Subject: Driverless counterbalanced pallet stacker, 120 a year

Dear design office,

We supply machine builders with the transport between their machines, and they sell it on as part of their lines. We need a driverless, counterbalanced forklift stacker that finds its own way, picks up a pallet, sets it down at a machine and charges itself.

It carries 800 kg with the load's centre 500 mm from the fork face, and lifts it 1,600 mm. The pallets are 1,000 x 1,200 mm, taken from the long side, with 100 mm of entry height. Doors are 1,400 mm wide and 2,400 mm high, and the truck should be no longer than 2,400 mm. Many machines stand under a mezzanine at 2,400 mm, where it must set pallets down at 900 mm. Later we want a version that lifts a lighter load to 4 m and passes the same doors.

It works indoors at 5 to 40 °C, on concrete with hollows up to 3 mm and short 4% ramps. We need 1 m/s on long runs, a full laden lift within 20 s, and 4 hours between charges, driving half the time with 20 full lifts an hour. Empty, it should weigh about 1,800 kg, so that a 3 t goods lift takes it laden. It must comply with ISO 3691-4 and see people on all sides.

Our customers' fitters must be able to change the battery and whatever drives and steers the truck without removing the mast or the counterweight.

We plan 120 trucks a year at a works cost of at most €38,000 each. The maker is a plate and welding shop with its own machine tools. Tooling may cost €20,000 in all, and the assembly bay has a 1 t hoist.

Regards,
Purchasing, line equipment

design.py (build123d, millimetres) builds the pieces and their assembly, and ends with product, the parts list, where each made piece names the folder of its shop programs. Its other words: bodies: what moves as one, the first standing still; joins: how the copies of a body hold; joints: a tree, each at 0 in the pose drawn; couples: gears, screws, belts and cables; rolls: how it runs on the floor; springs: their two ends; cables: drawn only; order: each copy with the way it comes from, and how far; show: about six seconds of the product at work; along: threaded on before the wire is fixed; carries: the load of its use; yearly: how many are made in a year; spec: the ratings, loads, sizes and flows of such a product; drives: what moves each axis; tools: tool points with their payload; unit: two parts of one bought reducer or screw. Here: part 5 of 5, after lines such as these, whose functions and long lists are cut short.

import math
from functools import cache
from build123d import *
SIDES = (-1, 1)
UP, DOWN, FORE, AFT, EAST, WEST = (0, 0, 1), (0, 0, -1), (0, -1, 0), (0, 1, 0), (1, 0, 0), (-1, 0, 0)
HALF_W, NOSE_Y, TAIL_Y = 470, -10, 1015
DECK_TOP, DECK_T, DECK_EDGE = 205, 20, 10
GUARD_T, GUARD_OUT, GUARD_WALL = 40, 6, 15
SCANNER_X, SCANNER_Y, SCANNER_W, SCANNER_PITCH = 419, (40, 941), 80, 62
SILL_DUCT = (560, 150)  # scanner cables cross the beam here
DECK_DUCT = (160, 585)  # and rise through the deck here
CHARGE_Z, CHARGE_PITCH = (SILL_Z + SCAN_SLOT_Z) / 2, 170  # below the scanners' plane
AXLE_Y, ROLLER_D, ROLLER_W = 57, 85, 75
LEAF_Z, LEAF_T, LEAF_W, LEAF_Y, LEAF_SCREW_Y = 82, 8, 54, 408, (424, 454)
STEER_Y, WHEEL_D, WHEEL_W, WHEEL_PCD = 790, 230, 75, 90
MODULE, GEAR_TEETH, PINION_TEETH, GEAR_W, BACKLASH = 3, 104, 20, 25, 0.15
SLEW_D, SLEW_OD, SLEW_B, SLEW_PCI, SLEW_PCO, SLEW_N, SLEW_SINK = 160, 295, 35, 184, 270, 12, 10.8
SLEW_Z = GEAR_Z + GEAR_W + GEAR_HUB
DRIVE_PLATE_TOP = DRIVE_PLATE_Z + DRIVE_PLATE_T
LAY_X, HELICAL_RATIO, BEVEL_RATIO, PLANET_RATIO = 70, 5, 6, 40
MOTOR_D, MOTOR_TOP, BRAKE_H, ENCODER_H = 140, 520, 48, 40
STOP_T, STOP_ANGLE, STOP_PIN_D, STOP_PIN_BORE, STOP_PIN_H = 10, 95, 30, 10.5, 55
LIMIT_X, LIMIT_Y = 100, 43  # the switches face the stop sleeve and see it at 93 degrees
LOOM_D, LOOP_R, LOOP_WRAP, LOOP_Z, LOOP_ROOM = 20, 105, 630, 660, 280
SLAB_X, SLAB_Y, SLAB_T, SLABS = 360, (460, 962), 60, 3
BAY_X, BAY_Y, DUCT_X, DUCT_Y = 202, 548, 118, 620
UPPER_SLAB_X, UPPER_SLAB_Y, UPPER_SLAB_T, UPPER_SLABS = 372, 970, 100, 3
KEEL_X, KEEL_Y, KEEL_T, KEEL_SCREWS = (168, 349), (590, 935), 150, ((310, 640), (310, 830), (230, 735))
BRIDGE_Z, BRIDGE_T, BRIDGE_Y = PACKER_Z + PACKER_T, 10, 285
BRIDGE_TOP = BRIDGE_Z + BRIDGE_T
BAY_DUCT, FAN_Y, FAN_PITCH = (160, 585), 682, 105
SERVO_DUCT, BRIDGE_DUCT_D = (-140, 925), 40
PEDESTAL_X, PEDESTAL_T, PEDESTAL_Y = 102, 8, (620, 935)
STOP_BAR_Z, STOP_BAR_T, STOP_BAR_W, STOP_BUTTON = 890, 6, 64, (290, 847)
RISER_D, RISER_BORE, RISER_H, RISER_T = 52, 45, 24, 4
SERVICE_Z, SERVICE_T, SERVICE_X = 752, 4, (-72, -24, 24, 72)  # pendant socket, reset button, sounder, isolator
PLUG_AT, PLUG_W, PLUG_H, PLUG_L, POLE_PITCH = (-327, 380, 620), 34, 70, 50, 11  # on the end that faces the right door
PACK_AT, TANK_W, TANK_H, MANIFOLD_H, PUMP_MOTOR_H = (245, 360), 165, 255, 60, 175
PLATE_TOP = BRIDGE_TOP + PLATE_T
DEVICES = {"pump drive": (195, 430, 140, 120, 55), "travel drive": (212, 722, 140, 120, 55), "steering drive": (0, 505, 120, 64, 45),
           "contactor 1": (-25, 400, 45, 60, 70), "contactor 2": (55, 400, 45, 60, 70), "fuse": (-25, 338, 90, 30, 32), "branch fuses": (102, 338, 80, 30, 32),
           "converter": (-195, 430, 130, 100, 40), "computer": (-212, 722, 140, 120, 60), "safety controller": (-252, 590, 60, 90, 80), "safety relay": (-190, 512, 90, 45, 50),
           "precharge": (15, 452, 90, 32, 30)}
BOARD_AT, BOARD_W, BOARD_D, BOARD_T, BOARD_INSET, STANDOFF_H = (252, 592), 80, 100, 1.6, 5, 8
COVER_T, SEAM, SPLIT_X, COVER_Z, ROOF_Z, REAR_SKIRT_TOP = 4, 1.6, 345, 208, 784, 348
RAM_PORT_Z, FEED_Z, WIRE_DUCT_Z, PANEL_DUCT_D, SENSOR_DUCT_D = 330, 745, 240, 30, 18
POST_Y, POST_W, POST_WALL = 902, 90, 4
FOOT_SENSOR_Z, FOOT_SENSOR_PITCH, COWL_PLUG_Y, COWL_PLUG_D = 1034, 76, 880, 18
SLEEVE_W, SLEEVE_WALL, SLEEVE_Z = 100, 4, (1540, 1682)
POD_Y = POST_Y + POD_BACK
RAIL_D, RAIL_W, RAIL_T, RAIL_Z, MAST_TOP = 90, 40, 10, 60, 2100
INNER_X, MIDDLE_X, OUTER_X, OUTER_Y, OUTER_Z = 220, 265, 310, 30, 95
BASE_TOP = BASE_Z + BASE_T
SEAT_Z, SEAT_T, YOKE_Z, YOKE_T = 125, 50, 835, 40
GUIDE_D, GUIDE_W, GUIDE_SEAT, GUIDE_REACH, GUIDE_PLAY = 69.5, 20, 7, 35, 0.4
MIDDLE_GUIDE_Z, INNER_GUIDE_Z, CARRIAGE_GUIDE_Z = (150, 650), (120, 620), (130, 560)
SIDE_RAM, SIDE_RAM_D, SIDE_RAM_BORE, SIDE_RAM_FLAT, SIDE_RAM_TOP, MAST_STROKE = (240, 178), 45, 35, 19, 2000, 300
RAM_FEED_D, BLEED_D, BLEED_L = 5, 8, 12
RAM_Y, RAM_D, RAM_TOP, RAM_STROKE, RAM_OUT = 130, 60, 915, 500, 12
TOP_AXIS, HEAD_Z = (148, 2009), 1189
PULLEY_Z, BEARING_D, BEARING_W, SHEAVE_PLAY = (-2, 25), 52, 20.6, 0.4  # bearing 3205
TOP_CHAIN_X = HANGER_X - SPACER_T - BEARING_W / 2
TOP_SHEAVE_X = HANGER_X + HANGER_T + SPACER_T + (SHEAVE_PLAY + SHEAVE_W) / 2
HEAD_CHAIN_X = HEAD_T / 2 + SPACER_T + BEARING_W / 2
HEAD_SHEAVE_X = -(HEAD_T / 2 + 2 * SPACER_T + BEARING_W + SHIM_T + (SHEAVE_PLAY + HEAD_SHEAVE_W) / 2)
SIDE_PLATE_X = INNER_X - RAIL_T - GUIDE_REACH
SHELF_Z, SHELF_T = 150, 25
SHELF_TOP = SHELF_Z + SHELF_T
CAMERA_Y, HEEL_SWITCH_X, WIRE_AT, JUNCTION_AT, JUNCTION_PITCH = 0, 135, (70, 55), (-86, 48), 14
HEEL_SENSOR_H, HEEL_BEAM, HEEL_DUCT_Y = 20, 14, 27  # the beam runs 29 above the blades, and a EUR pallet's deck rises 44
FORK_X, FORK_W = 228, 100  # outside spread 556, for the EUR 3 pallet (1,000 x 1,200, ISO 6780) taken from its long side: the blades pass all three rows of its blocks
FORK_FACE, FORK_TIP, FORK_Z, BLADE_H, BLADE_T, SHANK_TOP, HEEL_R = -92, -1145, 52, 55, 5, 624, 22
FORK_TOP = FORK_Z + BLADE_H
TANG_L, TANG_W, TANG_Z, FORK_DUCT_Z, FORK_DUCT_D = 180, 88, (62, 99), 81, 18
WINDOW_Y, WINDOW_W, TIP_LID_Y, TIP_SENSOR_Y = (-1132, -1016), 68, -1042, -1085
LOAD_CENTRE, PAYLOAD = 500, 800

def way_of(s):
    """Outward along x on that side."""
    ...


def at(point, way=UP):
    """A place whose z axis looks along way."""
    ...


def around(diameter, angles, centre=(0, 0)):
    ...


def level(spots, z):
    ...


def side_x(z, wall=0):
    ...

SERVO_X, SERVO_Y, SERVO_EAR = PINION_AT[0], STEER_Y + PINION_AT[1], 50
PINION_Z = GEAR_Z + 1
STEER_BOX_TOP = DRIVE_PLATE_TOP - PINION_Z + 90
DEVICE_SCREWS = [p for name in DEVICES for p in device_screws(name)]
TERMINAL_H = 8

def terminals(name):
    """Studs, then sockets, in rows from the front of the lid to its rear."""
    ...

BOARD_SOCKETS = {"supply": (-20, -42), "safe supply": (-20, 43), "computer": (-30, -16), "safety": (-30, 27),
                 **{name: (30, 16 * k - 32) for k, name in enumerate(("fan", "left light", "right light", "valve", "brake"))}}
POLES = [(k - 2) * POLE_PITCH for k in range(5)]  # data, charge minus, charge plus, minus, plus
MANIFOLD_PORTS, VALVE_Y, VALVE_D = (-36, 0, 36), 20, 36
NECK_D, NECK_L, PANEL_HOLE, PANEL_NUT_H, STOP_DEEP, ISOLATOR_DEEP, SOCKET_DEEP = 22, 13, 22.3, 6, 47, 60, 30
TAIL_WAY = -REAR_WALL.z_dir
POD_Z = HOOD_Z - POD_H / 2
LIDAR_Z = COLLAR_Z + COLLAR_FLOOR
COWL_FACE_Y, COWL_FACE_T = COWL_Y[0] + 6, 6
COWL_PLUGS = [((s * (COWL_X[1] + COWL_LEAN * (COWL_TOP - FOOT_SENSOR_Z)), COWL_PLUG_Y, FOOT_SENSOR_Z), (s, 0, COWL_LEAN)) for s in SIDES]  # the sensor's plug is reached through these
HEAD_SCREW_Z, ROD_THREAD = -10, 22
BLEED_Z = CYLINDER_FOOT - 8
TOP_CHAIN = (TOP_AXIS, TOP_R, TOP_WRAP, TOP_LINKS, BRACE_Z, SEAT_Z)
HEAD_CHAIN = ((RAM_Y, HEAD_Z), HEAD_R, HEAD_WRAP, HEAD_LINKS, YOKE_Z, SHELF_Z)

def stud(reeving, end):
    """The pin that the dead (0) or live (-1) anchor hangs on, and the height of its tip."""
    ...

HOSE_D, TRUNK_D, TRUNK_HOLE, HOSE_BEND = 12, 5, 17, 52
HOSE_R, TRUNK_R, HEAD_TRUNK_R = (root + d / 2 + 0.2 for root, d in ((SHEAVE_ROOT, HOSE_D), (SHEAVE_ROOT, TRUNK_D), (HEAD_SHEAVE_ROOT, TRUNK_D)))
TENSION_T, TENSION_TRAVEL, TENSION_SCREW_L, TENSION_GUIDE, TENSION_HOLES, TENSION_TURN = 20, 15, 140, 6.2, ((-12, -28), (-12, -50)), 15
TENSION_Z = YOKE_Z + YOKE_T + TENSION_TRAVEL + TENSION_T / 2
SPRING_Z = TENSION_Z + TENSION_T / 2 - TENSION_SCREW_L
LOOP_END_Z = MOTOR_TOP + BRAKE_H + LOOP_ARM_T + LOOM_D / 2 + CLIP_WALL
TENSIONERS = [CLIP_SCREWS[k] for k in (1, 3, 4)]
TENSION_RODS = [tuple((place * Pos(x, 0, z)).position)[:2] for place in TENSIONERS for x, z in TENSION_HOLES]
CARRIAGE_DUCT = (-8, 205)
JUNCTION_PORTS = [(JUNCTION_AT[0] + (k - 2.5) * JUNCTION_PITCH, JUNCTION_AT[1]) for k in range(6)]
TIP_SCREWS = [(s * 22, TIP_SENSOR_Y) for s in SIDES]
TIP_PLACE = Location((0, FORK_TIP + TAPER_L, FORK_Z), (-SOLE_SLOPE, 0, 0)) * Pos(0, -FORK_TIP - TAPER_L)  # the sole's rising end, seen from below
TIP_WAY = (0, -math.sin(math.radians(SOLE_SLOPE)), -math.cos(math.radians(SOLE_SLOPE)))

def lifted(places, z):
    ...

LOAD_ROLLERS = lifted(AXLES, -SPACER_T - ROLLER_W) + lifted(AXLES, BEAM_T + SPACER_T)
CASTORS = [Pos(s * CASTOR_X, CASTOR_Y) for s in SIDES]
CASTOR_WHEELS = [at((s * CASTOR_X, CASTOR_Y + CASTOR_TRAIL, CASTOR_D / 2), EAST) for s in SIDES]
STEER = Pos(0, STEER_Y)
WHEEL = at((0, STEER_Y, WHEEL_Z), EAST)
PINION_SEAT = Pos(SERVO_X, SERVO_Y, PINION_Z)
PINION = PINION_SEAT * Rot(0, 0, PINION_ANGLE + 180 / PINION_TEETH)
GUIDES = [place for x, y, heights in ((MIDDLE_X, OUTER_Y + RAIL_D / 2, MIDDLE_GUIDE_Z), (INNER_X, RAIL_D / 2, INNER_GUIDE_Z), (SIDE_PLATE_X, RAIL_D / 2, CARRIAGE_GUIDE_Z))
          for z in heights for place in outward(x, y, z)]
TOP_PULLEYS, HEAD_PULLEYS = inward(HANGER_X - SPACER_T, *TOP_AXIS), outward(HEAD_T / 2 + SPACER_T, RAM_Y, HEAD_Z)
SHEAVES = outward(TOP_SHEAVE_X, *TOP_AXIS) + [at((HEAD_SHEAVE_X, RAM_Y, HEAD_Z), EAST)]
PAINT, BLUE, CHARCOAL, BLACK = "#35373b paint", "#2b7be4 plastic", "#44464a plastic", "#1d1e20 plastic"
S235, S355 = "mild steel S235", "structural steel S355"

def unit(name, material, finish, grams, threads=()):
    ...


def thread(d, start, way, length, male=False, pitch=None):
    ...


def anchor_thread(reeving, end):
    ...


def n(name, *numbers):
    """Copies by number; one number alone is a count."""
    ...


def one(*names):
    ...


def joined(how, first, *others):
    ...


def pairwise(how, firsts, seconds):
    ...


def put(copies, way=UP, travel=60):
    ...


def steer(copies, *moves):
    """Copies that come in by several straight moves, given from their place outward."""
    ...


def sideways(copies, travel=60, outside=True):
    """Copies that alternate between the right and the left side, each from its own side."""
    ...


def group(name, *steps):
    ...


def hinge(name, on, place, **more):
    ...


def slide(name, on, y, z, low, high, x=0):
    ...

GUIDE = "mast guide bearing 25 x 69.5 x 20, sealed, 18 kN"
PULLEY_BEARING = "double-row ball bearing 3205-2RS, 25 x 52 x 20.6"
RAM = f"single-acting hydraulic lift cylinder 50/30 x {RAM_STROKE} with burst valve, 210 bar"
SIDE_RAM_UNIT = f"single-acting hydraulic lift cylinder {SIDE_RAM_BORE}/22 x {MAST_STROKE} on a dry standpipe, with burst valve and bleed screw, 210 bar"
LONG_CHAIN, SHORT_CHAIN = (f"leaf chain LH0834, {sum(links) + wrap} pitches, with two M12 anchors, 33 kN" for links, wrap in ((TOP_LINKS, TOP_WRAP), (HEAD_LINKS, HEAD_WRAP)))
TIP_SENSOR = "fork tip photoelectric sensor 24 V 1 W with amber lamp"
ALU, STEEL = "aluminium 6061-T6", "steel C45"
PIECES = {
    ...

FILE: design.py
    "Tip sensor": unit(TIP_SENSOR, ALU, BLACK, 260, [thread(5, (TIP_PLACE * Pos(x, y, BLADE_T)).position, [-w for w in TIP_WAY], 14) for x, y in TIP_SCREWS]),
    "Tip lid": unit(TIP_SENSOR, "PC", "#f0a31c plastic", 26),
    "Side ram barrel": unit(SIDE_RAM_UNIT, S355, "#1c1d20 paint", 10900, [thread(12, (0, 0, 0), UP, 24), thread(BLEED_D, (0, SIDE_RAM_D / 2, BLEED_Z - BASE_TOP), FORE, BLEED_L + 1)]),
    "Bleed screw": unit(SIDE_RAM_UNIT, STEEL, "zinc steel", 4, [thread(BLEED_D, (0, 0, 0), DOWN, BLEED_L, True)]),
    "Side ram rod": unit(SIDE_RAM_UNIT, STEEL, "chrome", 1450, [thread(12, (0, 0, 0), DOWN, 24)]),
    "Ram barrel": unit(RAM, S355, "#1c1d20 paint", 8700, [thread(12, (0, 0, 0), UP, 24)]),
    "Ram rod": unit(RAM, STEEL, "blackened steel", 4700, [thread(16, (0, 0, 0), UP, ROD_THREAD, True)]),
    "Guide roller": unit(GUIDE, "bearing steel", "steel", 330),
    "Guide hub": unit(GUIDE, "bearing steel", "steel", 150),
    "Pulley bearing outer ring": unit(PULLEY_BEARING, "bearing steel", "steel", 110),
    "Pulley bearing inner ring": unit(PULLEY_BEARING, "bearing steel", "steel", 80),
    "Long chain dead end": unit(LONG_CHAIN, "steel", "blackened steel", 1300, anchor_thread(TOP_CHAIN, 0)),
    "Long chain": unit(LONG_CHAIN, "steel", "blackened steel", 1500),
    "Long chain live end": unit(LONG_CHAIN, "steel", "blackened steel", 450, anchor_thread(TOP_CHAIN, -1)),
    "Short chain dead end": unit(SHORT_CHAIN, "steel", "blackened steel", 350, anchor_thread(HEAD_CHAIN, 0)),
    "Short chain": unit(SHORT_CHAIN, "steel", "blackened steel", 580),
    "Short chain live end": unit(SHORT_CHAIN, "steel", "blackened steel", 550, anchor_thread(HEAD_CHAIN, -1)),
}


def guide_parts(first):
    """What four guide rollers leave on the body that carries them."""
    return [copy for name in ("Stub", "Shim", "Guide hub", "Thrust button") for copy in n(name, *range(first, first + 4))]


def lined(name, k):
    return [f"{name} clip-{k}", f"{name} clip liner-{k}"]


def fit_guides(first):
    numbers = range(first, first + 4)
    rollers = [put([f"Guide hub-{k}", f"Guide roller-{k}"], way_of(SIDES[(k + 1) % 2]), 40) for k in numbers]
    return [*sideways(n("Stub", *numbers)), *sideways(n("Shim", *numbers)), *rollers, *sideways(n("Thrust button", *numbers))]


def fit_pulley(k, name, way):
    bearing = [f"Pulley bearing outer ring-{k}", f"Pulley bearing inner ring-{k}"]
    return [group(f"pulley {k}", [name], put(bearing, way, 30), put(f"Bore circlip-{k}", way, 20)), put(f"@pulley {k}", way, 60)]


TENSION_CLIPS = list(zip((lined("Hose", 2), lined("Trunk", 2), lined("Trunk", 3)), n("Clip screw", 2, 4, 5)))
BODIES = {
    "frame": one("Deck"),
    "steering": [*one("Slewing inner ring", "Ring gear", "Drive gearbox", "Drive stator", "Brake", "Wheel encoder", "Stop sleeve", "Stop sleeve screw"), *n("Gear screw", SLEW_N), *n("Gearbox screw", 5), *n("Motor screw", 4),
                 "Loop arm-1", *n("Loop arm screw", 2), *lined("Loom", 2), "Clip screw-8"],
    "drive wheel": [*one("Wheel shaft", "Wheel centre", "Wheel tyre"), *n("Wheel screw", 5)],
    "layshaft": one("Layshaft"),
    "drive rotor": one("Drive rotor", "Brake disc"),
    "pinion": one("Steering shaft", "Key", "Pinion", "End washer", "Pinion screw"),
    "steering rotor": one("Steering rotor"),
    **{f"load roller {k}": [f"Load roller-{k}"] for k in range(1, 5)},
    **{f"castor {k}": [f"Castor fork-{k}"] for k in (1, 2)},
    **{f"castor wheel {k}": [f"Castor wheel-{k}"] for k in (1, 2)},
    "middle mast": [*n("Middle rail", 2), *one("Header", "Low tie"), *n("Hanger", 2), *n("Tie packer", 2), *n("Low tie screw", 4), *n("Side ram rod", 2), *n("Header screw", 2), *n("Top pin", 2), *n("Spacer", 3, 4),
                    *n("Shim", 15, 16), *n("Circlip", 5, 6, 7, 8), *n("Pulley bearing inner ring", 2), *n("Long chain", 2), *n("Stub pad", 4), *guide_parts(1)],
    "inner mast": [*n("Inner rail", 2), *one("Ram seat", "Yoke", "Top tie", "Ram barrel", "Ram screw"), *n("Lug screw", 2), *n("End stop", 2), *n("Stop pad", 2), *n("End stop screw", 4),
                   *n("Long chain live end", 2), *n("Short chain dead end", 2), *n("Anchor nut", 3, 4, 5, 6), *n("Lock nut", 3, 4, 5, 6), *n("Tension spring", 6), *guide_parts(5)],
    **{f"tensioner {k}": [f"Tension block-{k}", *n("Tension screw", 2 * k - 1, 2 * k), *clip, screw] for k, (clip, screw) in enumerate(TENSION_CLIPS, 1)},
    "free lift": [*one("Ram rod", "Pulley head", "Head pin", "Chain guard"), *n("Chain guard screw", 2), *n("Chain guard washer", 2), *n("Spacer", 5, 6), "Shim-17", *n("Circlip", 9, 10), *n("Pulley bearing inner ring", 3, 4), *n("Short chain", 2)],
    "carriage": [*one("Main bar", "Low bar", "Shelf", "Bumper", "Top bar", "Pallet camera", "Junction box"), *n("Bar sleeve", 4), *n("Top bar bolt", 4), *n("Top bar nut", 4), *n("Fork screw", 2), *n("Tip screw", 4),
                 *[copy for name in ("Upright", "Side plate", "Lug", "Camera screw", "Fork shank", "Fork blade", "Fork sole", "Tip sensor", "Tip lid", "Short chain live end") for copy in n(name, 2)],
                 *n("Heel sensor", 2), *n("Heel screw", 4), *n("Switch screw", 5, 6), *n("Anchor nut", 7, 8), *n("Lock nut", 7, 8), "Cable post-3", *lined("Trunk", 4), "Clip screw-6", *guide_parts(9)],
    **{f"guide {k}": [f"Guide roller-{k}"] for k in range(1, 13)},
    **{f"pulley {k}": [name, f"Pulley bearing outer ring-{k}", f"Bore circlip-{k}"] for k, name in enumerate(n("Top pulley", 2) + n("Head pulley", 2), 1)},
    **{f"sheave {k}": [name] for k, name in enumerate(n("Sheave", 2) + one("Head sheave"), 1)},
}

# Welds are MAG; the front cross member is welded from behind, so that the panel lies flat on it.
# Each door's panels are bonded to its ribs with methacrylate, on the truck, so that the ribs fit its pegs
JOINS = [
    *joined("weld", "Deck-1", *n("Beam", 2), *n("Cross member", 2), *n("Drive wall", 2), *n("Battery keeper", 2), *one("Left skin", "Right skin", "Rear skin")),
    *[join for k in (1, 2) for join in joined("weld", f"Beam-{k}", *n("Cross member", 2), f"Mast cheek-{k}", f"Leaf block-{k}", f"Leaf stop-{k}", "Tail plate-1")],
    *pairwise("press", n("Axle", 2), n("Beam", 2)),
    *joined("weld", "Bridge-1", *n("Pedestal leg", 2), *n("Panel rail", 2), *one("Service panel", "Loop hanger")), *joined("weld", "Stop bar-1", *n("Button riser", 2)),
    *[join for k in (1, 2) for join in joined("weld", f"Pedestal leg-{k}", *one("Pedestal top", "Stop bar"))],
    *joined("weld", "Lid-1", *one("Post", "Cowl face", "Cowl back")), *joined("weld", "Cowl-1", *one("Cowl face", "Cowl back")),
    *joined("weld", "Post sleeve-1", *one("Post", "Post cap"), *n("Pod hood", 2)),
    *[join for k in (1, 2) for join in joined("weld", f"Outer rail-{k}", f"Mast foot-{k}", f"Hoop web-{k}", *one("Brace", "Lower hoop", "Upper hoop"))],
    *joined("weld", "Mast base-1", *n("Mast foot", 2)), *joined("weld", "Brace-1", *n("Cable post", 2)),
    *joined("weld", "Header-1", *n("Middle rail", 2), *n("Hanger", 2)),
    *[join for k in (1, 2) for join in joined("weld", f"Inner rail-{k}", *one("Ram seat", "Yoke", "Top tie"))],
    *pairwise("weld", n("Stub", 12), 2 * n("Middle rail", 2) + 2 * n("Inner rail", 2) + 2 * n("Side plate", 2)),
    *pairwise("weld", n("Stub pad", 4), 2 * n("Middle rail", 2)),
    *pairwise("press", n("Thrust button", 12), n("Stub", 12)),
    *pairwise("press", n("Top pin", 2) + one("Head pin"), n("Hanger", 2) + one("Pulley head")),
    *pairwise("press", n("Pulley bearing outer ring", 4), n("Top pulley", 2) + n("Head pulley", 2)),
    *pairwise("glue", n("Stop pad", 2), n("End stop", 2)),
    *[join for k in (1, 2) for join in joined("weld", f"Upright-{k}", f"Lug-{k}", *one("Main bar", "Low bar")) + joined("weld", f"Side plate-{k}", *one("Main bar", "Low bar", "Shelf"))],
    *joined("weld", "Main bar-1", "Bumper-1"), *joined("weld", "Shelf-1", "Cable post-3"),
    *pairwise("weld", 2 * n("Fork blade", 2), n("Fork shank", 2) + n("Fork sole", 2)), *pairwise("weld", n("Fork sole", 2), n("Fork shank", 2)),
    *[join for k, side in ((0, "Right"), (1, "Left")) for join in (
        joined("glue", f"{side} trim-1", *n("Side rib", 3 * k + 1, 3 * k + 2, 3 * k + 3), f"Light strip-{k + 1}") + joined("glue", f"{side} cover-1", *n("Side rib", 3 * k + 1, 3 * k + 2))
        + joined("glue", f"{side} front skirt-1", *n("Side rib", 3 * k + 1, 3 * k + 2)) + joined("glue", f"{side} rear skirt-1", f"Side rib-{3 * k + 3}") + joined("glue", f"Light lens-{k + 1}", f"Light strip-{k + 1}"))],
    *pairwise("snap", n("Grommet", 5) + one("Post grommet") + n("Cowl plug", 2), 5 * one("Front panel") + one("Post") + 2 * one("Cowl")),
    *pairwise("snap", n("Bridge grommet", 2) + one("Battery plug"), 2 * one("Bridge") + one("Battery socket")),
]

JOINTS = [
    hinge("steering", "frame", STEER * Pos(0, 0, SLEW_Z + SLEW_B / 2), range=[-90, 90]),
    hinge("drive wheel", "steering", WHEEL),
    hinge("layshaft", "steering", STEER * Pos(LAY_X, 0, WHEEL_D)),
    hinge("drive rotor", "steering", STEER * Pos(0, 0, DRIVE_PLATE_TOP)),
    hinge("pinion", "frame", PINION),
    hinge("steering rotor", "frame", PINION_SEAT * Pos(0, 0, STEER_BOX_TOP)),
    *[hinge(f"load roller {k}", "frame", at(place.position, EAST)) for k, place in enumerate(lifted(LOAD_ROLLERS, ROLLER_W / 2), 1)],
    *[hinge(f"castor {k}", "frame", place) for k, place in enumerate(lifted(CASTORS, LEAF_Z - 12), 1)],
    *[hinge(f"castor wheel {k}", f"castor {k}", place) for k, place in enumerate(CASTOR_WHEELS, 1)],
    slide("middle mast", "frame", OUTER_Y + RAIL_D / 2, MIDDLE_GUIDE_Z[1], 0, MAST_STROKE),
    slide("inner mast", "middle mast", RAIL_D / 2, INNER_GUIDE_Z[1], 0, MAST_STROKE),
    slide("free lift", "inner mast", RAM_Y, RAM_TOP, -RAM_OUT, RAM_STROKE - RAM_OUT),
    slide("carriage", "inner mast", RAIL_D / 2, CARRIAGE_GUIDE_Z[1], -2 * RAM_OUT, 2 * (RAM_STROKE - RAM_OUT)),
    *[{**slide(f"tensioner {k}", "inner mast", y, YOKE_Z + YOKE_T / 2, -TENSION_TRAVEL, TENSION_TRAVEL, x), "holds_by": "load"} for k, (x, y) in enumerate(TENSION_RODS[::2], 1)],
    *[hinge(f"guide {k + 1}", ("middle mast", "inner mast", "carriage")[k // 4], place) for k, place in enumerate(lifted(GUIDES, GUIDE_SEAT + GUIDE_W / 2))],
    *[hinge(f"pulley {k + 1}", ("middle mast", "free lift")[k // 2], place) for k, place in enumerate(lifted(TOP_PULLEYS + HEAD_PULLEYS, BEARING_W / 2))],
    *[hinge(f"sheave {k + 1}", ("middle mast", "free lift")[k // 2], place) for k, place in enumerate(SHEAVES)],
]


def door(side, k):
    ribs = n("Side rib", 3 * k + 1, 3 * k + 2, 3 * k + 3)
    way, back = way_of(SIDES[k]), way_of(-SIDES[k])
    return [group(f"{side} door", ribs, *[put(f"{side} {name}-1", way, 100) for name in ("trim", "cover", "front skirt", "rear skirt")], put(f"Light strip-{k + 1}", back), put(f"Light lens-{k + 1}", way)),
            steer([f"@{side} door"], (0, 0, 10), (200 * SIDES[k], 0, 0))]


def fork(k):
    return [group(f"fork {k}", [f"Fork shank-{k}"], put(f"Fork blade-{k}", UP), put(f"Fork sole-{k}", DOWN), put([f"Tip sensor-{k}", f"Tip lid-{k}"]), put(n("Tip screw", 2 * k - 1, 2 * k), TIP_WAY)),
            steer([f"@fork {k}"], (0, 0, 25), (0, -120, 0))]


CHAIN_PARTS = ("chain dead end", "chain", "chain live end")
ORDER = [
    {"put": one("Deck")}, put(n("Beam", 2), DOWN, 200), put(n("Cross member", 2), DOWN, 200), put(n("Mast cheek", 2), FORE, 260), put(n("Leaf block", 2) + n("Leaf stop", 2) + one("Tail plate"), DOWN, 100), put(n("Drive wall", 2) + n("Battery keeper", 2)),
    put("Left skin-1", EAST, 200), put("Right skin-1", WEST, 200), put("Rear skin-1", AFT, 300),
    *[put([f"Scanner-{k}", f"Scanner window-{k}"], DOWN, 200) for k in range(1, 5)], put(n("Scanner screw", 16), DOWN, 150),
    put(one("Charging block") + n("Charging pad", 2), AFT), put(n("Charging screw", 2), AFT),
    *sideways(n("Axle", 2), 220), *sideways(n("Spacer", 1, 2), 100, False),
    *[put([f"Load roller-{k}", f"Load roller hub-{k}"], way, 110) for k, way in enumerate((EAST, WEST, WEST, EAST), 1)],
    *sideways(n("Shim", 13, 14), 30, False), *sideways(n("Circlip", 1, 2), 30, False), *sideways(n("Circlip", 3, 4), 30),
    *[step for k in (1, 2) for step in (group(f"castor {k}", [f"Castor leaf-{k}"], put([f"Castor {name}-{k}" for name in ("stem", "fork", "wheel")], DOWN), put(f"Castor nut-{k}")), put(f"@castor {k}", DOWN, 120))],
    put(n("Leaf screw", 4), DOWN, 100), put(n("Front guard", 2) + n("Rear guard", 2), DOWN, 80), put(n("Guard screw", 4), EAST), put(n("Guard screw", 5, 6, 7, 8), WEST),
    *sideways(n("Nose screw", 2), 60, False),
    put(n("Keel weight", 2), DOWN, 200), put(n("Keel screw", 6)),
    group("drive", one("Drive plate"), put(one("Slewing outer ring", "Slewing inner ring"), DOWN), put(n("Slewing screw", SLEW_N), DOWN), put("Ring gear-1", DOWN), put(n("Gear screw", SLEW_N), DOWN),
          put("Steering stop-1"), put(n("Stop screw", 2)), put(n("Proximity switch", 2)), put(n("Switch screw", 4)), put("Stop sleeve-1"), put("Stop sleeve screw-1", UP, 90),
          put(one("Drive gearbox", "Layshaft", "Wheel shaft"), DOWN), put(n("Gearbox screw", 5), DOWN, 40), put(one("Drive stator", "Drive rotor", "Brake", "Brake disc", "Wheel encoder"), UP, 200), put(n("Motor screw", 4), DOWN, 40),
          put(one("Wheel centre", "Wheel tyre"), WEST, 200), put(n("Wheel screw", 5), WEST), put("Loop arm-1"), put(n("Loop arm screw", 2)), put(lined("Loom", 2)), put("Clip screw-8")),
    put("@drive", UP, 400), put(n("Drive plate screw", 6)), put("Front panel-1", FORE, 30), put(n("Panel screw", 4), FORE, 30), put(n("Grommet", 5), FORE, 20),
    group("top bar", one("Top bar"), put(n("Bar sleeve", 2), WEST, 100), put(n("Bar sleeve", 3, 4), EAST, 100)),
    group("carriage", one("Main bar"), *sideways(n("Upright", 2)), put("Low bar-1", FORE), put(n("Side plate", 2), AFT), put("Shelf-1", AFT, 140), put("Cable post-3", AFT), put("Bumper-1", FORE), put(n("Lug", 2), FORE),
          *fit_guides(9), put("@top bar", FORE), put(n("Top bar bolt", 4), UP, 120), put(n("Top bar nut", 4), DOWN, 30), steer(one("Pallet camera"), (0, 0, 125), (0, 130, 0)), put(n("Heel sensor", 2), DOWN, 100), put(n("Heel screw", 4), DOWN, 80),
          put("Junction box-1", UP, 650),
          put(lined("Trunk", 4), AFT, 40), put("Clip screw-6", EAST, 30), put(n("Camera screw", 2) + n("Switch screw", 5, 6), UP, 30)),
    group("head", one("Ram barrel", "Ram rod"), put("Pulley head-1"), put("Head pin-1", EAST, 130), put("Spacer-5", WEST, 80), *fit_pulley(3, "Head pulley-1", WEST), *fit_pulley(4, "Head pulley-2", EAST),
          put("Spacer-6", WEST), put("Shim-17", WEST), put("Head sheave-1", WEST), *sideways(n("Circlip", 9, 10), 30)),
    group("inner mast", n("Inner rail", 2), put(one("Ram seat", "Yoke"), AFT), put("Top tie-1"), *fit_guides(5), put(n("End stop", 2), UP, 30), put(n("Stop pad", 2), DOWN, 30),
          put(n("End stop screw", 2), EAST), put(n("End stop screw", 3, 4), WEST), put("@head", FORE, 200), put("Ram screw-1", DOWN, 90), put(n("Lug screw", 2), UP, 40),
          put(n("Tension block", 3)), put(n("Tension spring", 6), DOWN), put(n("Tension screw", 6), DOWN, 150),
          *[put(copies, tuple(Plane(place).z_dir), 20) for place, clip in zip(TENSIONERS, TENSION_CLIPS) for copies in clip], put("@carriage", DOWN, 850)),
    group("middle mast", n("Middle rail", 2), put("Header-1", AFT), put(n("Hanger", 2), DOWN), put(n("Stub pad", 4), AFT), *fit_guides(1), *sideways(n("Top pin", 2), 90, False), *sideways(n("Spacer", 3, 4), 40),
          *fit_pulley(1, "Top pulley-1", EAST), *fit_pulley(2, "Top pulley-2", WEST), *sideways(n("Sheave", 2), 35), *sideways(n("Shim", 15, 16), 30, False), *sideways(n("Circlip", 7, 8), 30, False), *sideways(n("Circlip", 5, 6), 20),
          put("@inner mast", DOWN, 2100), put(n("Tie packer", 2), AFT, 150), put("Low tie-1", AFT, 150), put(n("Low tie screw", 4), AFT)),
    group("mast", n("Outer rail", 2), *sideways(n("Mast foot", 2)), put("Mast base-1", DOWN), put(one("Brace", "Lower hoop", "Upper hoop"), AFT), put(n("Hoop web", 2), AFT, 160),
          put(n("Cable post", 2)), put(lined("Hose", 1), EAST, 30), put("Clip screw-1", EAST, 30), put(lined("Trunk", 1), WEST, 30), put("Clip screw-3", WEST, 30),
          put("Right cuff-1", WEST), put("Left cuff-1", EAST), *sideways(n("Cuff screw", 2)), put(n("Cuff screw", 3, 4), FORE), put("Height sensor-1", FORE, 120), put(n("Height sensor screw", 2)),
          *[put([f"Side ram barrel-{k}", f"Side ram rod-{k}", f"Bleed screw-{k}"], UP, 2100) for k in (1, 2)], put(n("Side ram screw", 2), DOWN), put("@middle mast", UP, 2100), put(n("Header screw", 2)),
          steer(n("Lock nut", 6), (0, 0, 15), (0, 200, 0)), steer(n("Lock nut", 7, 8), (0, 0, 48), (0, -250, 0)),
          *[{"put": [f"{length} {part}-{k}" for part in CHAIN_PARTS], "in_place": "threaded"} for length in ("Long", "Short") for k in (1, 2)],
          steer(n("Anchor nut", 6), (0, 0, -21), (0, 200, 0)), steer(n("Anchor nut", 7, 8), (0, 0, -20.5), (0, -250, 0)),
          put("Chain guard-1", UP, 130), *[put(f"Chain guard {name}-{k}", way) for k, way in ((1, FORE), (2, AFT)) for name in ("washer", "screw")]),
    put("@mast", UP, 800), put(n("Foot shim", 2), UP, 260), *sideways(n("Foot washer", 2)), *sideways(n("Foot bolt", 2)),
    *[steer(n(name, k, k + 2, k + 4), (-40 * s, 0, 0), (0, 0, 260), (250 * s, 0, 0)) for name in ("Foot washer", "Foot bolt") for k, s in zip((3, 4), SIDES)],
    *[put(slab, UP, 700) for slab in n("Counterweight slab", SLABS) + n("Upper slab", UPPER_SLABS)], put(n("Bridge packer", 4)),
    steer(n("Battery strip", 2), (-30, 0, 0), (0, 0, 700)), put(n("Strip screw", 6) + n("Strip bush", 2)), group("power unit", one("Oil tank"), put("Pump and manifold-1", UP, 220), put("Pump motor-1"), put(n("Pump screw", 4), UP, 190)), put("@power unit", EAST, 350), put(n("Deck screw", 4)),
    group("bridge", one("Bridge"), put(n("Pedestal leg", 2) + n("Panel rail", 2)), put("Pedestal top-1"), put("Stop bar-1", EAST, 450), put(n("Button riser", 2)), put("Service panel-1", AFT), put("Loop hanger-1", DOWN),
          *[put([f"Stop button-{k}", f"Stop button head-{k}"]) for k in (1, 2)], put(one("Pendant socket", "Reset button", "Sounder", "Isolator"), AFT, 80), put(n("Stop button nut", 2), DOWN),
          put(n("Stop button contacts", 2), DOWN), put(n("Panel nut", 4), FORE, 300),
          put("Fan-1", FORE, 200), put(n("Fan screw", 4), UP, 50), put(n("Bridge grommet", 2), UP, 20), put(lined("Loom", 1), AFT), put("Clip screw-7", AFT)),
    put("@bridge", AFT, 900), put(n("Tie rod", 4), UP, 610), put(n("Tie nut", 4)), put(n("Tie nut", 5, 6, 7, 8), DOWN, 170), steer(n("Stay screw", 2), (0, 0, 120), (0, 200, 0)),
    put(n("Panel screw", 5, 6), FORE, 30),
    group("steering servo", one("Steering gearbox", "Steering shaft", "Steering stator", "Steering rotor"), put("Key-1", tuple(Plane(PINION).x_dir), 20), put("Pinion-1", DOWN), put("End washer-1", DOWN), put("Pinion screw-1", DOWN)),
    steer(["@steering servo"], (0, 0, 95), (0, 250, 0)), steer(n("Steering screw", 4), (0, 0, 240), (0, 250, 0)),
    group("electrics", one("Electrical plate"), put(one("Pump drive", "Travel drive", "Steering drive", "Main fuse", "Branch fuses", "Converter", "Computer", "Safety controller", "Safety relay", "Precharge unit") + n("Contactor", 2) + n("Standoff", 4)),
          put("Output board-1"), put(n("Device screw", len(DEVICE_SCREWS)) + n("Board screw", 4))),
    put("@electrics", UP, 400), put(n("Plate screw", 4)), put(n("Cover peg", 12), UP, 20),
    group("battery", one("Battery"), put("Battery socket-1", WEST), put(n("Socket screw", 2), WEST)), put("@battery", WEST, 650), put(n("Battery screw", 2), UP, 40), put("Battery plug-1", FORE, 40),
    *fork(1), *fork(2), steer(n("Fork screw", 2), (0, 0, 295), (0, -200, 0)),
    *door("Right", 0), *door("Left", 1),
    steer(n("Rear rib", 2), (0, 0, 10), (0, 200, 0)), put(n("Door screw", 2) + n("Rib screw", 2), UP, 30), put("Roof-1", UP, 300), put(n("Lid washer", 6)),
    group("post", one("Lid"), put("Post-1"), put("Post grommet-1", FORE, 20), put(one("Cowl face", "Cowl back")), put("Cowl-1", UP, 820), put("Post sleeve-1", UP, 230), *sideways(n("Pod hood", 2)), put("Post cap-1"),
          put(one("Foot sensor", "Foot sensor window"), FORE), put(n("Sensor screw", 2), FORE), *[put(f"Cowl plug-{k}", way, 20) for k, (_, way) in enumerate(COWL_PLUGS, 1)],
          *[put([f"Camera pod-{k}", *n("Pod lens", 3 * k - 2, 3 * k - 1, 3 * k)], DOWN) for k in (1, 2)], put(n("Pod screw", 4)),
          put("Post neck-1"), put("Lidar collar-1"), put(n("Collar screw", 4), UP, 110), put(one("Lidar", "Lidar ring")), put(n("Lidar screw", 2), DOWN, 40)),
    put("@post"), put(n("Lid screw", 4)), steer(n("Post screw", 2), (0, 0, 40), (0, 250, 0)), put(one("Rear cover", "Tail skirt"), AFT), put(n("Tail washer", 6), TAIL_WAY, 30), put(n("Tail screw", 6), TAIL_WAY, 30),
]


def lead(d, finish, *way, bend=None):
    """A cable or hose along straight runs with round corners; a body's name holds for the points after it, and a point's fourth number is its own bend radius."""
    body, points = "frame", []
    for item in way:
        if isinstance(item, str):
            body = item
        else:
            points.append((body, Vector(item[:3]), item[3] if len(item) > 3 else bend or 3.4 * d))
    runs = [(b[1] - a[1]).normalized() for a, b in zip(points, points[1:])]
    through = [(*points[0][:2], runs[0])]
    for (body, p, radius), a, b in zip(points[1:], runs, runs[1:]):
        leg = radius * math.tan(math.radians(a.get_angle(b)) / 2)
        through += [(body, q, w) for q, w in ((p - a * leg, a), (p + b * leg, b))[leg < 1:] if (q - through[-1][1]).length > 0.5]
    through.append((*points[-1][:2], runs[-1]))
    return {"d": d, "finish": finish, "through": [station(*entry) for entry in through]}


def station(body, point, way):
    return [body, [round(v, 2) for v in point], [round(v, 4) for v in way]]


def looped(d, finish, place, start, z, via, *end):
    """One lead of the drive unit's loom, at its place (inward, upward) in the bundle: down through the bridge, out to the hanger's clip, round the coil to the arm's clip, and on to its end."""
    (u, v), fall = place, (LOOP_Z - LOOP_END_Z) / LOOP_WRAP
    r, reach, coil = LOOP_R - u, LOOP_R - LOOM_D - u, []
    before = lead(d, finish, *hop(start, z, (v, STEER_Y + u, LOOP_Z + v), *via), *level([(reach, STEER_Y + u), (reach, STEER_Y + r), (0, STEER_Y + r)], LOOP_Z + v), bend=37 - u)
    for turn in (45, 90, 135, 180, *range(315, LOOP_WRAP, 45)):
        (x, y), (along,) = around(2 * r, [90 + turn], (0, STEER_Y))[0], level(around(2, [180 + turn]), -math.degrees(fall) / r)
        coil.append(station("frame" if turn <= 180 else "steering", (x, y, LOOP_Z + v - fall * turn), Vector(along).normalized()))
    after = lead(d, finish, "steering", (r, STEER_Y, LOOP_END_Z + v), (r, end[0][1], LOOP_END_Z + v), (*end[0][:2], LOOP_END_Z + v), end[-1])
    return {**before, "through": before["through"] + coil + after["through"]}


def encoder_lead(finish, v, *start):
    return looped(6, finish, (3.5, v), *start, (0, STEER_Y + 56), (0, STEER_Y + 29, LOOP_END_Z + v))


def servo_lead(d, finish, k, x, z, reach, socket_z):
    """Beside the pedestal and down through the bridge; under it there is slack for the servo's lift."""
    duct, slack, height = (SERVO_DUCT[0] + x, SERVO_DUCT[1]), BRIDGE_Z - 35, STEERING_MOTOR_Z + socket_z
    return lead(d, finish, *hop(tip(STEERING, k), z, (*duct, slack), (duct[0] + 14, DUCT_Y), (duct[0] + 14, STOP_BUTTON[1])),
                (SERVO_X + reach, SERVO_Y, slack), *level([(SERVO_X + reach, SERVO_Y), (SERVO_X + 42, SERVO_Y)], height))


def over(x, axis, r):
    """The two corners of a run that comes up behind a pulley and goes down in front of it."""
    return (x, axis[0] + r, axis[1] + r, r), (x, axis[0] - r, axis[1] + r, r)


def reeved(x, reeving, dead, pulley_body, live):
    """The line of a chain's pull, along its pins; it keeps the three lengths joined while the mast moves."""
    axis, r = reeving[:2]
    return lead(7, "blackened steel", dead, (x, *stud(reeving, 0)[0]), pulley_body, *over(x, axis, r), live, (x, *stud(reeving, -1)[0]))


def tip(name, k):
    """The top of a device's k-th terminal."""
    (x, y, _, _, h), (u, v) = DEVICES[name], terminals(name)[k]
    return x + u, y + v, PLATE_TOP + h + TERMINAL_H


def on_board(name):
    return BOARD_AT[0] + BOARD_SOCKETS[name][0], BOARD_AT[1] + BOARD_SOCKETS[name][1], PLATE_TOP + STANDOFF_H + BOARD_T


def hop(a, z, b, *via):
    """Straight up or down from a to the level z, across by way of some places, and on to b."""
    return a, *level([a[:2], *via, b[:2]], z), b


def from_battery(k, y, z, b):
    """From the plug into the slot before the battery, where it hangs slack, and up to the electrical plate."""
    (x, mouth, middle), riser = PLUG_AT, 40 * k - 110
    high = middle + POLES[k]
    return (x, mouth - PLUG_L, high), (x, y, high), (x + 100, y, high - 70), *hop((riser, y, high - 70), z, b)


def port(k):
    return PACK_AT[0] + MANIFOLD_PORTS[k], PACK_AT[1] - 55, PORT_Z


def junction(k):
    return *JUNCTION_PORTS[k], SHELF_TOP + 18


def ram_hose(s, k):
    x, y = s * SIDE_RAM[0], HOSE_Y
    run = [(port(k)[0], y, PORT_Z), (x, y, PORT_Z)] if s < 0 else [(port(k)[0], y, PORT_Z)]
    return lead(HOSE_D, JACKET, port(k), *run, (x, y, RAM_PORT_Z), (x, SIDE_RAM[1] + SIDE_RAM_FLAT, RAM_PORT_Z), bend=HOSE_BEND)


def tensioned(k, x, y, *heights):
    """The stretch of a line that moves with its tensioner."""
    return f"tensioner {k}", *[(x, y, z) for z in heights], "inner mast"


def scanner_lead(s, k):
    t, z = SIDES[k], SILL_DUCT[1] + 5
    return lead(6, JACKET, (s * SCANNER_X, SCANNER_Y[k] - t * SCANNER_W / 2, z), (s * SCANNER_X, SILL_DUCT[0] + 6 * t, z),
                *hop((s * (DECK_DUCT[0] + 10 * t), DECK_DUCT[1] + 7 * t - 2, z), 850 + 7 * k + 3.5 * s, tip(SAFETY, 5 + k + 3 * (s > 0))))


def charging_lead(s, k, z):
    x, y = s * (DECK_DUCT[0] - 10), DECK_DUCT[1] + 11
    return lead(8, (BLACK_WIRE, RED_WIRE)[s > 0], *from_battery(k, 245, z, (x, y, CHARGE_Z)), *level([(s * (KEEL_X[0] - 6), y + 70), (s * (KEEL_X[0] - 6), 964), (s * 6, 964), (s * 6, TAIL_Y)], CHARGE_Z))


def fork_lead(s, k, *via):
    (y, z), x = CARRIAGE_DUCT, s * (FORK_X + FORK_W / 2 + 14)
    return lead(4, JACKET, "carriage", junction(k), *level([JUNCTION_PORTS[k], *via, (s * (SIDE_PLATE_X - 38), y), (x, y)], z + 3), *level([(x, y), (s * FORK_X, y), (s * FORK_X, TIP_LID_Y)], FORK_DUCT_Z))


def heel_lead(s, k, z):
    x, low = s * HEEL_SWITCH_X, SHELF_Z - HEEL_BEAM
    return lead(3, JACKET, "carriage", *hop(junction(k), z, (x, HEEL_DUCT_Y, low)), (x, CAMERA_Y + 15, low))


def service_lead(d, start, z, k, y):
    """Through the pedestal's rear window to a unit in the service panel."""
    return lead(d, SIGNAL, *hop(start, z, (SERVICE_X[k], y, SERVICE_Z), (-140, y)), (SERVICE_X[k], PEDESTAL_Y[1] + SERVICE_T - SOCKET_DEEP, SERVICE_Z))


RED_WIRE, BLACK_WIRE, MOTOR_WIRE, JACKET, SIGNAL = "red rubber", "black rubber", "orange rubber", "#17181a rubber", "grey rubber"
PUMP, TRAVEL, STEERING, SAFETY, RELAY, BRANCHES = "pump drive", "travel drive", "steering drive", "safety controller", "safety relay", "branch fuses"
PORT_Z, PUMP_FEED_Z = DECK_TOP + TANK_H + MANIFOLD_H / 2, DECK_TOP + TANK_H + MANIFOLD_H + 110
LIMIT_Z = DRIVE_PLATE_TOP + STOP_T + 6
HOSE_Y, FEED_Y, SLACK_Z, RAM_INLET_Z = 252, 307, 715, SEAT_Z + SEAT_T + 50
ISOLATOR_X, ISOLATOR_Y, STEERING_MOTOR_Z = SERVICE_X[3], PEDESTAL_Y[1] + SERVICE_T - ISOLATOR_DEEP, PINION_Z + STEER_BOX_TOP
FEED_X, HEAD_FEED_X, BUTTON_Z = TOP_SHEAVE_X, HEAD_SHEAVE_X, STOP_BAR_Z + STOP_BAR_T + RISER_H - STOP_DEEP

# 48 V rail: battery, its plug, 150 A fuse, isolator and two contactors in series feed the pump drive (54 A, peak 120) and the travel drive (37 A, peak 100) in 25 mm2,
# and through a 40 A fuse the steering drive (peak 30 A) in 10 mm2. Neither pole is tied to the frame. The charging pads (60 A) go to the battery's own charge port, which is dead until it senses the charger.
# Precharge: contactor 1 closes with no current; the precharge unit then bridges contactor 2 with 10 ohms, and fills the drives' 6 mF with 5.5 A at most (9 J) in 0.3 s.
# Contactor 2 closes only when all drives report their links within 3 V of the battery, so on 120 A at most; after 1 s without that, the start is given up.
# The plug's pilot contact parts first and makes the battery switch off, so its socket is dead when the plug is out.
# 24 V rail: the converter (12 A), fed ahead of the contactors through a 15 A fuse in 2.5 mm2, supplies the computer, the safety controller and the output board.
# Safe 24 V rail: from the converter through the safety relay's two force-guided contacts, which the safety controller drops one by one and reads back.
# It is the only supply of the brake release (1 A) and of the blocking valve (0.8 A), so a stop sets the brake and holds the load though a transistor or one contact has failed.
# Motors: each by its own screened cable from its drive. The wheel encoder and the steering encoder each have one cable to their drive and one to the safety controller.
# Lowering: the pump drive ramps the proportional valve's current (to 1.2 A) to the computer's set point; the blocking valve, a poppet in series with it, shuts when it has no current.
# Safety controller: inputs are four scanners, both stop buttons (two channels), the reset button, both steering limit switches, wheel speed, steering angle, fork height and ram pressure;
# outputs are both contactor coils and the precharge relay (in one cable), the safety relay, safe torque off of all drives, brake release, blocking valve and the sounder, which warns before each start.
# It chooses the scanners' fields by speed and steering angle, allows 0.3 m/s forks first or with the forks above 500, and stops the pump at 880 kg on the forks.
# Output board: switches the brake and the blocking valve on the safe rail, and the fan and both light strips on the other; each rail has its fuse. Both coils are clamped at 30 V, so that the brake sets within 0.09 s.
# Computer: CAN to drives, battery, safety controller and pendant; powered Ethernet to lidar, pods and foot sensor; one trunk over the sheaves to the carriage's hub, for the pallet camera, heel sensors and fork tips.
# The trunk is 5 mm continuous-flex cable with an aramid core, one Ethernet pair and two supply cores, rated for 7.5 d: it rolls at 10 d on the top sheave and at 8.8 d on the head's.
# Safe torque off runs on from drive to drive in the bus cable. Fixed runs are tied into looms; their ties, lugs and plugs are left out
CABLES = [
    *[reeved(s * TOP_CHAIN_X, TOP_CHAIN, "frame", "middle mast", "inner mast") for s in SIDES],
    *[reeved(s * HEAD_CHAIN_X, HEAD_CHAIN, "inner mast", "free lift", "carriage") for s in SIDES],
    # Hoses: thermoplastic mast hose SAE 100R18, DN6, 210 bar, least inside radius 45; it rolls at 47.7, and its fixed bends have 46
    ram_hose(-1, 0), ram_hose(1, 1),

    lead(HOSE_D, JACKET, port(2), (port(2)[0], HOSE_Y, PORT_Z), *level([(port(2)[0], HOSE_Y), (FEED_X - 8, FEED_Y)], 600), *level([(FEED_X - 8, FEED_Y), (FEED_X, TOP_AXIS[0] + HOSE_R)], FEED_Z),
         "middle mast", *over(FEED_X, TOP_AXIS, HOSE_R), *tensioned(1, FEED_X, TOP_AXIS[0] - HOSE_R, TENSION_Z, SLACK_Z),
         (FEED_X - 15, RAM_Y, 560), (FEED_X - 15, RAM_Y, RAM_INLET_Z), (RAM_D / 2 + 17, RAM_Y, RAM_INLET_Z), bend=HOSE_BEND),
    # 48 V
    lead(10, RED_WIRE, *from_battery(4, 240, 825, tip("fuse", 1))),
    lead(10, RED_WIRE, *hop(tip("fuse", 0), 880, (ISOLATOR_X - 5, ISOLATOR_Y - 36, SERVICE_Z)), (ISOLATOR_X - 5, ISOLATOR_Y, SERVICE_Z)),
    lead(10, RED_WIRE, *hop(tip("contactor 1", 0), 868, (ISOLATOR_X + 5, ISOLATOR_Y - 50, SERVICE_Z)), (ISOLATOR_X + 5, ISOLATOR_Y, SERVICE_Z)),
    lead(9, RED_WIRE, *hop(tip("contactor 1", 1), 833, tip("contactor 2", 0)), bend=29),
    *[lead(4, RED_WIRE, *hop(tip("contactor 2", k), 817 - 5 * k, tip("precharge", k))) for k in (0, 1)],
    lead(10, RED_WIRE, *hop(tip("contactor 2", 1), 836, tip(PUMP, 0))), lead(10, RED_WIRE, *hop(tip(PUMP, 0), 822, tip(TRAVEL, 0))),
    lead(7, RED_WIRE, *hop(tip("contactor 2", 1), 827, tip(BRANCHES, 3))), lead(7, RED_WIRE, *hop(tip(BRANCHES, 2), 804, tip(STEERING, 0), (110, 450))),
    lead(10, BLACK_WIRE, *from_battery(3, 240, 848, tip(PUMP, 1))), lead(10, BLACK_WIRE, *hop(tip(PUMP, 1), 822, tip(TRAVEL, 1))), lead(7, BLACK_WIRE, *hop(tip(PUMP, 1), 812, tip(STEERING, 1), (110, 460))),
    lead(4, RED_WIRE, *hop(tip("contactor 1", 0), 818, tip(BRANCHES, 1))), lead(4, RED_WIRE, *hop(tip(BRANCHES, 0), 790, tip("converter", 1), (20, 362), (-120, 362))),
    lead(4, BLACK_WIRE, *hop(tip(STEERING, 1), 800, tip("converter", 0))),
    charging_lead(-1, 1, 838), charging_lead(1, 2, 858),
    # Motors, brake and encoders
    lead(12, MOTOR_WIRE, *hop(tip(PUMP, 2), 828, (PACK_AT[0], 250, PUMP_FEED_Z)), (PACK_AT[0], PACK_AT[1] - 66, PUMP_FEED_Z)),
    lead(5, JACKET, *hop(tip(PUMP, 4), 814, (PACK_AT[0] + 72, 262, PORT_Z + 70)), *[(PACK_AT[0] + 72, PACK_AT[1] + VALVE_Y, PORT_Z + h) for h in (70, VALVE_D / 2)]),
    looped(12, MOTOR_WIRE, (-4, 0), tip(TRAVEL, 2), 845, [(80, 720)], (0, STEER_Y + 84, MOTOR_TOP - 6)),
    encoder_lead(SIGNAL, 6, tip(TRAVEL, 4), 825, [(80, 760)]),
    looped(4, SIGNAL, (8, 0), on_board("brake"), 805, [(290, 720), (80, 735)], (43, STEER_Y + 25, MOTOR_TOP + BRAKE_H)),
    servo_lead(8, MOTOR_WIRE, 2, 8, 808, 72, 91), servo_lead(6, SIGNAL, 4, 0, 798, 82, 77),
    # 24 V and the output board
    lead(6, JACKET, *hop(tip("converter", 2), 830, tip(SAFETY, 0))), lead(6, JACKET, *hop(tip("converter", 3), 815, tip("computer", 3), (-205, 600))), lead(6, JACKET, *hop(tip("converter", 4), 795, on_board("supply"), (-100, 545))),
    lead(5, JACKET, *hop(tip("converter", 5), 808, tip(RELAY, 1))), lead(5, JACKET, *hop(tip(RELAY, 2), 804, on_board("safe supply"), (-100, 556), (200, 560))),
    lead(4, SIGNAL, *hop(tip(SAFETY, 4), 832, on_board("safety"))), lead(4, SIGNAL, *hop(tip("computer", 5), 812, on_board("computer"), (130, 690))),
    lead(5, JACKET, *hop(on_board("valve"), 800, (PACK_AT[0] + 85, 262, PORT_Z)), (PACK_AT[0] + 85, PACK_AT[1] - VALVE_Y - VALVE_D / 2, PORT_Z)),
    lead(3, JACKET, *hop(on_board("fan"), 790, (40, FAN_Y - 80, BRIDGE_TOP + 15)), (40, FAN_Y - 60, BRIDGE_TOP + 15)),
    *[lead(4, JACKET, *hop(on_board(name), z, (s * (UPPER_SLAB_X + 6), 600, 298), *via), (s * side_x(298, COVER_T + 6), 600, 298)) for s, name, z, via in ((-1, "right light", 800, [(200, 540), (-300, 525)]), (1, "left light", 780, []))],
    # Safety circuit
    *[scanner_lead(s, k) for s in SIDES for k in (0, 1)],
    lead(5, "yellow rubber", *hop((-STOP_BUTTON[0], STOP_BUTTON[1], BUTTON_Z), 830, tip(SAFETY, 10))),
    lead(5, "yellow rubber", *hop((*STOP_BUTTON, BUTTON_Z), 830, tip(SAFETY, 11), (150, 760), (-150, 680))),
    *[lead(4, SIGNAL, *hop(tip(SAFETY, k), z, (s * 184, 566, LIMIT_Z), (s * 184, 530)), *[(s * x, STEER_Y - LIMIT_Y, LIMIT_Z) for x in (162, LIMIT_X + 14)])
      for s, k, z in ((-1, 3, 828), (1, 2, 842))],
    lead(4, SIGNAL, *hop(tip(SAFETY, 1), 838, tip("contactor 1", 2))), lead(4, SIGNAL, *hop(tip("contactor 1", 2), 818, tip("contactor 2", 2))),
    lead(4, SIGNAL, *hop(tip("contactor 2", 2), 823, tip("precharge", 2))),
    lead(5, SIGNAL, *hop(tip(SAFETY, 12), 836, tip("computer", 1))), lead(5, SIGNAL, *hop(tip(SAFETY, 14), 870, tip(TRAVEL, 3), (-140, 690))),
    lead(5, "yellow rubber", *hop(tip(SAFETY, 7), 845, tip(RELAY, 0))), service_lead(4, tip(SAFETY, 15), 846, 1, 862), service_lead(4, tip(SAFETY, 16), 852, 2, 870),
    encoder_lead("yellow rubber", -6, tip(SAFETY, 17), 850, [(-140, 705), (-80, 740)]),
    lead(6, "yellow rubber", *hop(tip(SAFETY, 19), 860, (SERVO_DUCT[0] - 8, SERVO_DUCT[1], 680)), (SERVO_X, SERVO_Y, 610), (SERVO_X, SERVO_Y, STEERING_MOTOR_Z + 130)),
    lead(5, "yellow rubber", *hop(tip(SAFETY, 18), 884, (145, 285, PORT_Z), (-60, 500)), (145, PACK_AT[1], PORT_Z), (PACK_AT[0] - 78, PACK_AT[1], PORT_Z)),
    lead(5, "yellow rubber", *hop(tip(SAFETY, 13), 876, (WIRE_AT[0], 242, WIRE_DUCT_Z), (-60, 480)), *[(WIRE_AT[0], y, z) for y, z in ((195, WIRE_DUCT_Z), (195, BASE_TOP + 7), (WIRE_AT[1] + 25, BASE_TOP + 7))]),
    # Bus and sensors
    lead(5, SIGNAL, *hop(tip("computer", 11), 822, tip(TRAVEL, 3))), lead(5, SIGNAL, *hop(tip(TRAVEL, 3), 834, tip(PUMP, 5), (245, 700))), lead(5, SIGNAL, *hop(tip(PUMP, 3), 840, tip(STEERING, 3))),
    lead(5, SIGNAL, *from_battery(0, 255, 845, tip("computer", 4))),
    service_lead(5, tip("computer", 10), 820, 0, 850),
    lead(6, JACKET, *hop(tip("computer", 6), 840, (0, POST_Y - 2, LIDAR_Z))),
    *[lead(6, JACKET, *hop(tip("computer", k), z, (s * 9, POST_Y + 10, 1100)), (s * 9, POD_Y, POD_Z), (s * (SLEEVE_W / 2 + 0.5), POD_Y, POD_Z)) for s, k, z in ((-1, 7, 832), (1, 8, 824))],
    lead(6, JACKET, *hop(tip("computer", 9), 815, (0, POST_Y - 14, FOOT_SENSOR_Z)), (0, COWL_FACE_Y, FOOT_SENSOR_Z)),
    lead(1, "steel", (*WIRE_AT, BASE_TOP + 56), "carriage", (*WIRE_AT, SHELF_Z)),
    lead(TRUNK_D, JACKET, *hop(tip("computer", 0), 850, (-FEED_X, FEED_Y, FEED_Z + 5), (-205, 650)), (-FEED_X, TOP_AXIS[0] + TRUNK_R, FEED_Z + 5, 45), "middle mast", *over(-FEED_X, TOP_AXIS, TRUNK_R),
         *tensioned(2, -FEED_X, TOP_AXIS[0] - TRUNK_R, TENSION_Z), (-FEED_X, TOP_AXIS[0] - TRUNK_R, SLACK_Z, 60), (HEAD_FEED_X, RAM_Y + HEAD_TRUNK_R, SLACK_Z, 60),
         *tensioned(3, HEAD_FEED_X, RAM_Y + HEAD_TRUNK_R, TENSION_Z), "free lift", *over(HEAD_FEED_X, (RAM_Y, HEAD_Z), HEAD_TRUNK_R),
         "carriage", (HEAD_FEED_X, RAM_Y - HEAD_TRUNK_R, 255), (*JUNCTION_PORTS[5], 215), junction(5)),
    lead(4, JACKET, "carriage", *hop(junction(4), SHELF_TOP + 55, (0, CAMERA_Y, SHELF_TOP + 40))),
    heel_lead(-1, 1, 224), heel_lead(1, 3, 236),
    fork_lead(-1, 0), fork_lead(1, 2, (-70, 26), (100, 26)),
]

product = {
    "name": "Autonomous counterbalanced forklift stacker",
    "yearly": 120,
    "pieces": PIECES,
    "bodies": BODIES,
    "joins": JOINS,
    "joints": JOINTS,
    "couples": [
        {"follows": "layshaft", "drive": "drive wheel", "ratio": BEVEL_RATIO, "between": one("Layshaft", "Wheel shaft"), "unit": True},
        {"follows": "drive rotor", "drive": "layshaft", "ratio": -HELICAL_RATIO, "between": one("Drive rotor", "Layshaft"), "unit": True},
        {"follows": "pinion", "drive": "steering", "ratio": -GEAR_TEETH / PINION_TEETH, "between": one("Pinion", "Ring gear")},
        {"follows": "steering rotor", "drive": "pinion", "ratio": PLANET_RATIO, "between": one("Steering rotor", "Steering shaft"), "unit": True},
        {"follows": "inner mast", "drive": "middle mast", "ratio": 1, "cable": True},  # by the long leaf chains
        {"follows": "carriage", "drive": "free lift", "ratio": 2, "cable": True},  # by the short leaf chains
    ],
    # Travel: 4.8 N m x 30 x 0.92, 1.2 m/s; a 5% slope takes 225 N m for a short time, and is driven with the load uphill. Steering: 1.27 N m x 208 x 0.8, against 170 N m of scrub.
    # Lift: 6 l/min at 130 bar takes 1.6 kW. Laden, the central ram needs 95 bar and so moves first; the side rams need 110, or 124 with all friction.
    # The relief valve opens at 1,150 kg on the forks; the truck tips at 1,450 with the load's centre at 500, and at 1,220 with it at 622.
    # The rams' "brake" is the power unit's check valve, and the middle mast's figures are those of both side rams together
    "drives": [
        {"joint": "drive wheel", "by": one("Drive stator", "Drive rotor"), "rated": 130, "peak": 330, "speed": 600, "brake": True},
        {"joint": "steering", "by": one("Steering stator", "Steering rotor"), "rated": 200, "peak": 500, "speed": 60},
        {"joint": "free lift", "by": one("Ram barrel", "Ram rod"), "rated": 25000, "peak": 25500, "speed": 51, "brake": True},
        {"joint": "middle mast", "by": one("Side ram barrel", "Side ram rod"), "rated": 24500, "peak": 25000, "speed": 52, "brake": True},
    ],
    "tools": [{"on": "Fork blade-1", "at": (0, FORK_FACE - LOAD_CENTRE, FORK_TOP), "payload_kg": PAYLOAD}],  # the load stands on both blades
    "rolls": {"along": FORE, "driven_by": "drive wheel",
              "wheels": [["drive wheel", "Wheel tyre-1"], *[[f"load roller {k}", f"Load roller-{k}"] for k in range(1, 5)], *[[f"castor wheel {k}", f"Castor wheel-{k}"] for k in (1, 2)]]},
    "carries": [{"on": n("Fork blade", 2), "newtons": round(9.81 * PAYLOAD)}],
    "springs": [{"copy": f"Tension spring-{k + 1}", "from": [f"tensioner {k // 2 + 1}", (*spot, SPRING_Z)], "to": ["inner mast", (*spot, YOKE_Z)]} for k, spot in enumerate(TENSION_RODS)],
    "cables": CABLES,
    "order": ORDER,
    "show": [{"move": {"steering": 60}, "seconds": 0.6}, {"move": {"steering": -45}, "seconds": 0.8}, {"move": {"steering": 0, "free lift": -RAM_OUT}, "seconds": 0.5}, {"move": {"drive wheel": 300}, "seconds": 1},
             {"move": {"free lift": RAM_STROKE - RAM_OUT}, "seconds": 1.6}, {"move": {"middle mast": MAST_STROKE}, "seconds": 1}, {"move": {"drive wheel": 0}, "seconds": 0.8},
             {"move": {"middle mast": 0}, "seconds": 0.6}, {"move": {"free lift": 0}, "seconds": 0.9}],
    "spec": {"grams": 1800000, "volts": 48, "size": [2 * (HALF_W + GUARD_OUT), TAIL_Y + 20 - FORK_TIP, MAST_TOP]},
}
